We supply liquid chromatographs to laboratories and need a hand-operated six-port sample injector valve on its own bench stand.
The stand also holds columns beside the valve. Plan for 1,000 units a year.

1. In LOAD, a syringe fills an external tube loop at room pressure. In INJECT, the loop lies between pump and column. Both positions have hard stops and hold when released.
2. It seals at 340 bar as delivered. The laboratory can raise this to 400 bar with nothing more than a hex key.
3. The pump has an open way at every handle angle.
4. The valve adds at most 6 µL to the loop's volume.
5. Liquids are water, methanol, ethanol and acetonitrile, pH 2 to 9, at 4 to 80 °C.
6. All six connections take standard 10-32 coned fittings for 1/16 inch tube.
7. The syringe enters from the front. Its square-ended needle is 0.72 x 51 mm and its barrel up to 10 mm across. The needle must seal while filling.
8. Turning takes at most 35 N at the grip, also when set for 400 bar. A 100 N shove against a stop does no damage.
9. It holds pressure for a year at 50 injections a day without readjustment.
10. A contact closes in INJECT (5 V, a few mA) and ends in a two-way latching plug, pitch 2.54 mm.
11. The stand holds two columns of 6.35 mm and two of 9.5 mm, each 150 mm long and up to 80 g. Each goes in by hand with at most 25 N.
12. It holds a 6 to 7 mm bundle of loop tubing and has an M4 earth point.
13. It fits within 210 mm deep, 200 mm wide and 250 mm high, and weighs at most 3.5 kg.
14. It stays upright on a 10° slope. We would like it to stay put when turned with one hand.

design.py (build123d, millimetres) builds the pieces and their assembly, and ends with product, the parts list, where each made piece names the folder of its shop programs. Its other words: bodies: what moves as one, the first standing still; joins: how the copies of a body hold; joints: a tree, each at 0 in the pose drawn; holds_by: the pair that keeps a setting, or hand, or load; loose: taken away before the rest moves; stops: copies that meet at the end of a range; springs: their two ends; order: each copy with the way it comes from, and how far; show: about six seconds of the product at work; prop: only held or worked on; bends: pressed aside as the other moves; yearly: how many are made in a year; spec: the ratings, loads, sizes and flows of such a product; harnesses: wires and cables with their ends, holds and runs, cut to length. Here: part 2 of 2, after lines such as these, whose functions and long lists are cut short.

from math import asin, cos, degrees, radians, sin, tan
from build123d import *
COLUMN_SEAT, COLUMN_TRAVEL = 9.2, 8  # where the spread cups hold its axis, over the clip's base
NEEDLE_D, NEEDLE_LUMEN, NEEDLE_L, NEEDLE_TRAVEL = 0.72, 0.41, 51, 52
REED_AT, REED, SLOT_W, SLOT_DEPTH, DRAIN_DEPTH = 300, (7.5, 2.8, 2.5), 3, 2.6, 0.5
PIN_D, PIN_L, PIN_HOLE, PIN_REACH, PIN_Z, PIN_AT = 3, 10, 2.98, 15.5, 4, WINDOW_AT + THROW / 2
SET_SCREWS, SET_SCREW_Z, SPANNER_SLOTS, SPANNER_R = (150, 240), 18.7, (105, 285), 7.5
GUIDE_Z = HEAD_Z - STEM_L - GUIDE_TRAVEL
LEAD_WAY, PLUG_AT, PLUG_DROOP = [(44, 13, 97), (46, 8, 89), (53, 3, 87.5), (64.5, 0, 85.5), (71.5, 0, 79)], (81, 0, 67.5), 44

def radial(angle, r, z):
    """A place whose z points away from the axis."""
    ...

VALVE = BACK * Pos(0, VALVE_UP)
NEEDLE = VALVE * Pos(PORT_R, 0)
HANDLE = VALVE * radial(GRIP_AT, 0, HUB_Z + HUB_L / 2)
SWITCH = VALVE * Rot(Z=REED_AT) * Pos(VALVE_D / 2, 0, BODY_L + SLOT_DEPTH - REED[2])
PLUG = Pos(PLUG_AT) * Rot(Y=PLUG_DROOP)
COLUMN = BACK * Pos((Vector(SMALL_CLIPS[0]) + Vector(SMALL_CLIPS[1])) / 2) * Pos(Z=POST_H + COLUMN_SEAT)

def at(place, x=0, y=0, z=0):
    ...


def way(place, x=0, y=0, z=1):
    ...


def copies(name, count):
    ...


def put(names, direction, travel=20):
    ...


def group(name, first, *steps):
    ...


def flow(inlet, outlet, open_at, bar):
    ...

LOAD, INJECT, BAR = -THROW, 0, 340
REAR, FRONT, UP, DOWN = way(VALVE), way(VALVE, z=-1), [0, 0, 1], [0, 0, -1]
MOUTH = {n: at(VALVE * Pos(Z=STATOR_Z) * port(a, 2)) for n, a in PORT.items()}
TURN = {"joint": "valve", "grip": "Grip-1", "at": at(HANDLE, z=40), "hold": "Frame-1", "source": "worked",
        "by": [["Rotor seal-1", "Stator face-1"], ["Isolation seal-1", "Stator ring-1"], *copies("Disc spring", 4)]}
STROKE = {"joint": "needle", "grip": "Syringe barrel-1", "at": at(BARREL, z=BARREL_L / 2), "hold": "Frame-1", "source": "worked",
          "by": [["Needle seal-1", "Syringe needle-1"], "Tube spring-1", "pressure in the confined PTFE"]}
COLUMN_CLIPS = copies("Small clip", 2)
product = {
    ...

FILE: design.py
    "stops": [*[{"joint": "valve", "at": end, "between": ["Rotor pin-1", "Stop ring-1"]} for end in (LOAD, INJECT)],
              {"joint": "needle", "at": 0, "between": ["Syringe needle-1", "Stator face-1"]}],
    "harnesses": [{
        "name": "Switch lead",
        "ends": {"reed": {"on": "Reed switch-1", "by": "lead", "at": at(SWITCH, z=REED[2] / 2), "out": way(SWITCH, 1, 0, 0), "row": way(SWITCH, 0, 1, 0), "pitch": 1.2},
                 "plug": {"drawn": "Plug-1", "by": "SL 2", "fitted_in_place": True, "at": at(PLUG), "out": way(PLUG, -1, 0, 0), "row": [0, 1, 0]}},
        "runs": [{"via": ["reed", 71, *LEAD_WAY, "plug"], "cover": "twisted", "dressed": True}],
        "wires": [["START", "reed.1", "plug.1", "AWG26 black", 0.01], ["COMMON", "reed.2", "plug.2", "AWG26 black", 0.01]],
    }],
    "order": [
        {"put": ["Frame-1"]},
        put(copies("Small standoff", 4) + copies("Large standoff", 4), REAR),
        group("ballast", "Ballast plate-1", put(copies("Stud", 4), UP)), put("@ballast", UP),
        put(copies("Stud nut", 4), DOWN), put(copies("Foot", 4), DOWN),
        group("valve", "Body-1",
              group("adjuster", "Pressure adjusting screw-1", put("Bush-1", FRONT)), put("@adjuster", FRONT),
              group("rotor", "Shaft-1", put("Rotor pin-1", way(VALVE * radial(PIN_AT, 0, 0))),
                    put("Magnet-1", way(VALVE * radial(REED_AT, 0, 0))), put(copies("Seal pin", 4), REAR),
                    put("Bearing ring-1", REAR), group("cup", "Isolation seal-1", put("Seal spring-1", FRONT)), put("@cup", REAR),
                    put("Tube spring-1", REAR, 30), group("tube", "Needle tube-1", put("Tube collar-1", REAR)), put("@tube", REAR, 50),
                    put("Needle guide-1", FRONT), *[put(c, FRONT, 45) for c in reversed(copies("Disc spring", 4))],
                    put("Housing race-1, Ball cage-1, Shaft race-1", FRONT, 45)), put("@rotor", REAR, 45),
              group("stop", "Stop ring-1", put(copies("Ring pin", 2), REAR), put("Reed switch-1", FRONT)), put("@stop", REAR),
              group("seal", "Rotor seal-1", put("Seal band-1", FRONT), put("Needle seal-1", FRONT)), put("@seal", REAR),
              group("ring", "Stator ring-1", put(copies("Stator pin", 2), REAR)), put("@ring", REAR),
              group("stator", "Face holder-1", put(copies("Holder pin", 3), REAR), put("Stator face-1", FRONT), put("Stator-1", REAR)),
              put("@stator", REAR), put(copies("Stator screw", 3), REAR, 45)),
        put("@valve", REAR, 40), put(copies("Mounting screw", 2), FRONT),
        put("Hub-1", FRONT), *[put(f"Set screw-{n + 1}", way(VALVE * radial(a, 0, 0))) for n, a in enumerate(SET_SCREWS)],
        put("Grip-1", way(HANDLE)), put("Grip screw-1", way(HANDLE), 40),
        put(copies("Small clip", 4) + copies("Large clip", 4), REAR), put(copies("Clip screw", 8), REAR, 30),
        put("Toothed washer-1", FRONT), put("Earth screw-1, Clamp screw-1", FRONT), put("Loop clamp-1", REAR), put(copies("Washer", 2), REAR),
        put("Lock washer-1", REAR), put("Earth nut-1, Clamp nut-1", REAR), put("Plug-1", REAR),
        put("Column tube-1", REAR), put("Syringe needle-1, Syringe barrel-1", FRONT, 70),
    ],
    "show": [{"move": {"needle": NEEDLE_TRAVEL}, "seconds": 1}, {"move": {"valve": LOAD}, "seconds": 1.5}, {"move": {"needle": 0}, "seconds": 1.5},
             {"move": {"valve": INJECT}, "seconds": 1}, {"move": {"valve": INJECT}, "seconds": 1}],
    "spec": {
        "loads": [{"joint": "valve", "newton_metres": 5}, {"on": "Hub-1", "newtons": 20, "way": REAR}],
        "bar": BAR, "range_c": [4, 80], "meets": ["water", "ethanol", "methanol", "acetonitrile"],
        "wetted": ["Stator-1", "Face holder-1", "Stator face-1", "Rotor seal-1", "Needle seal-1", "Needle tube-1", "Needle guide-1"],
        "mates": [["Stator-1", "10-32 port"]],
        "flows": [flow(MOUTH[2], MOUTH[3], LOAD, BAR), flow(MOUTH[1], MOUTH[6], LOAD, 1),
                  flow(MOUTH[2], MOUTH[1], INJECT, BAR), flow(MOUTH[4], MOUTH[3], INJECT, BAR),
                  flow(at(NEEDLE, z=GUIDE_Z + 1), MOUTH[5], INJECT, 1)],
        "acts": [
            {"act": "fitting nut", "mate": "10-32 fitting", "at": MOUTH[3], "hold": "Frame-1", "source": "worked",
             "by": ["Stator-1", "ferrule in the cone"], "curve": [[0, 0], [1440, 20], [1620, 200], [1710, 600]]},
            {"act": "press column into clip", "joint": "column", "from": COLUMN_TRAVEL, "to": 0, "grip": "Column tube-1", "at": at(COLUMN),
             "hold": "Frame-1", "source": "worked", "by": COLUMN_CLIPS,
             "curve": [[COLUMN_TRAVEL, 0], [5.3, 0], [4.8, 5], [4.2, 6], [2.8, 4], [1.5, 0], [0.3, -2], [0, 0]]},
            {"act": "turn to LOAD", "from": INJECT, "to": LOAD, "curve": [[0, 0], [-1, 23], [-4, 19], [-59, 19], [-60, 30]], **TURN},
            {"act": "push needle in", "from": NEEDLE_TRAVEL, "to": 0, "curve": [[NEEDLE_TRAVEL, 0], [2.2, 0.2], [1, 3], [0.1, 3], [0, 8]], **STROKE},
            {"act": "turn to INJECT", "from": LOAD, "to": INJECT, "curve": [[-60, 0], [-59, 23], [-56, 19], [-1, 19], [0, 30]], **TURN},
            {"act": "pull needle out", "from": 0, "to": NEEDLE_TRAVEL, "curve": [[0, 0], [0.2, 3], [1, 3], [2.2, 0.2], [NEEDLE_TRAVEL, 0]], **STROKE},
        ],
    },
}
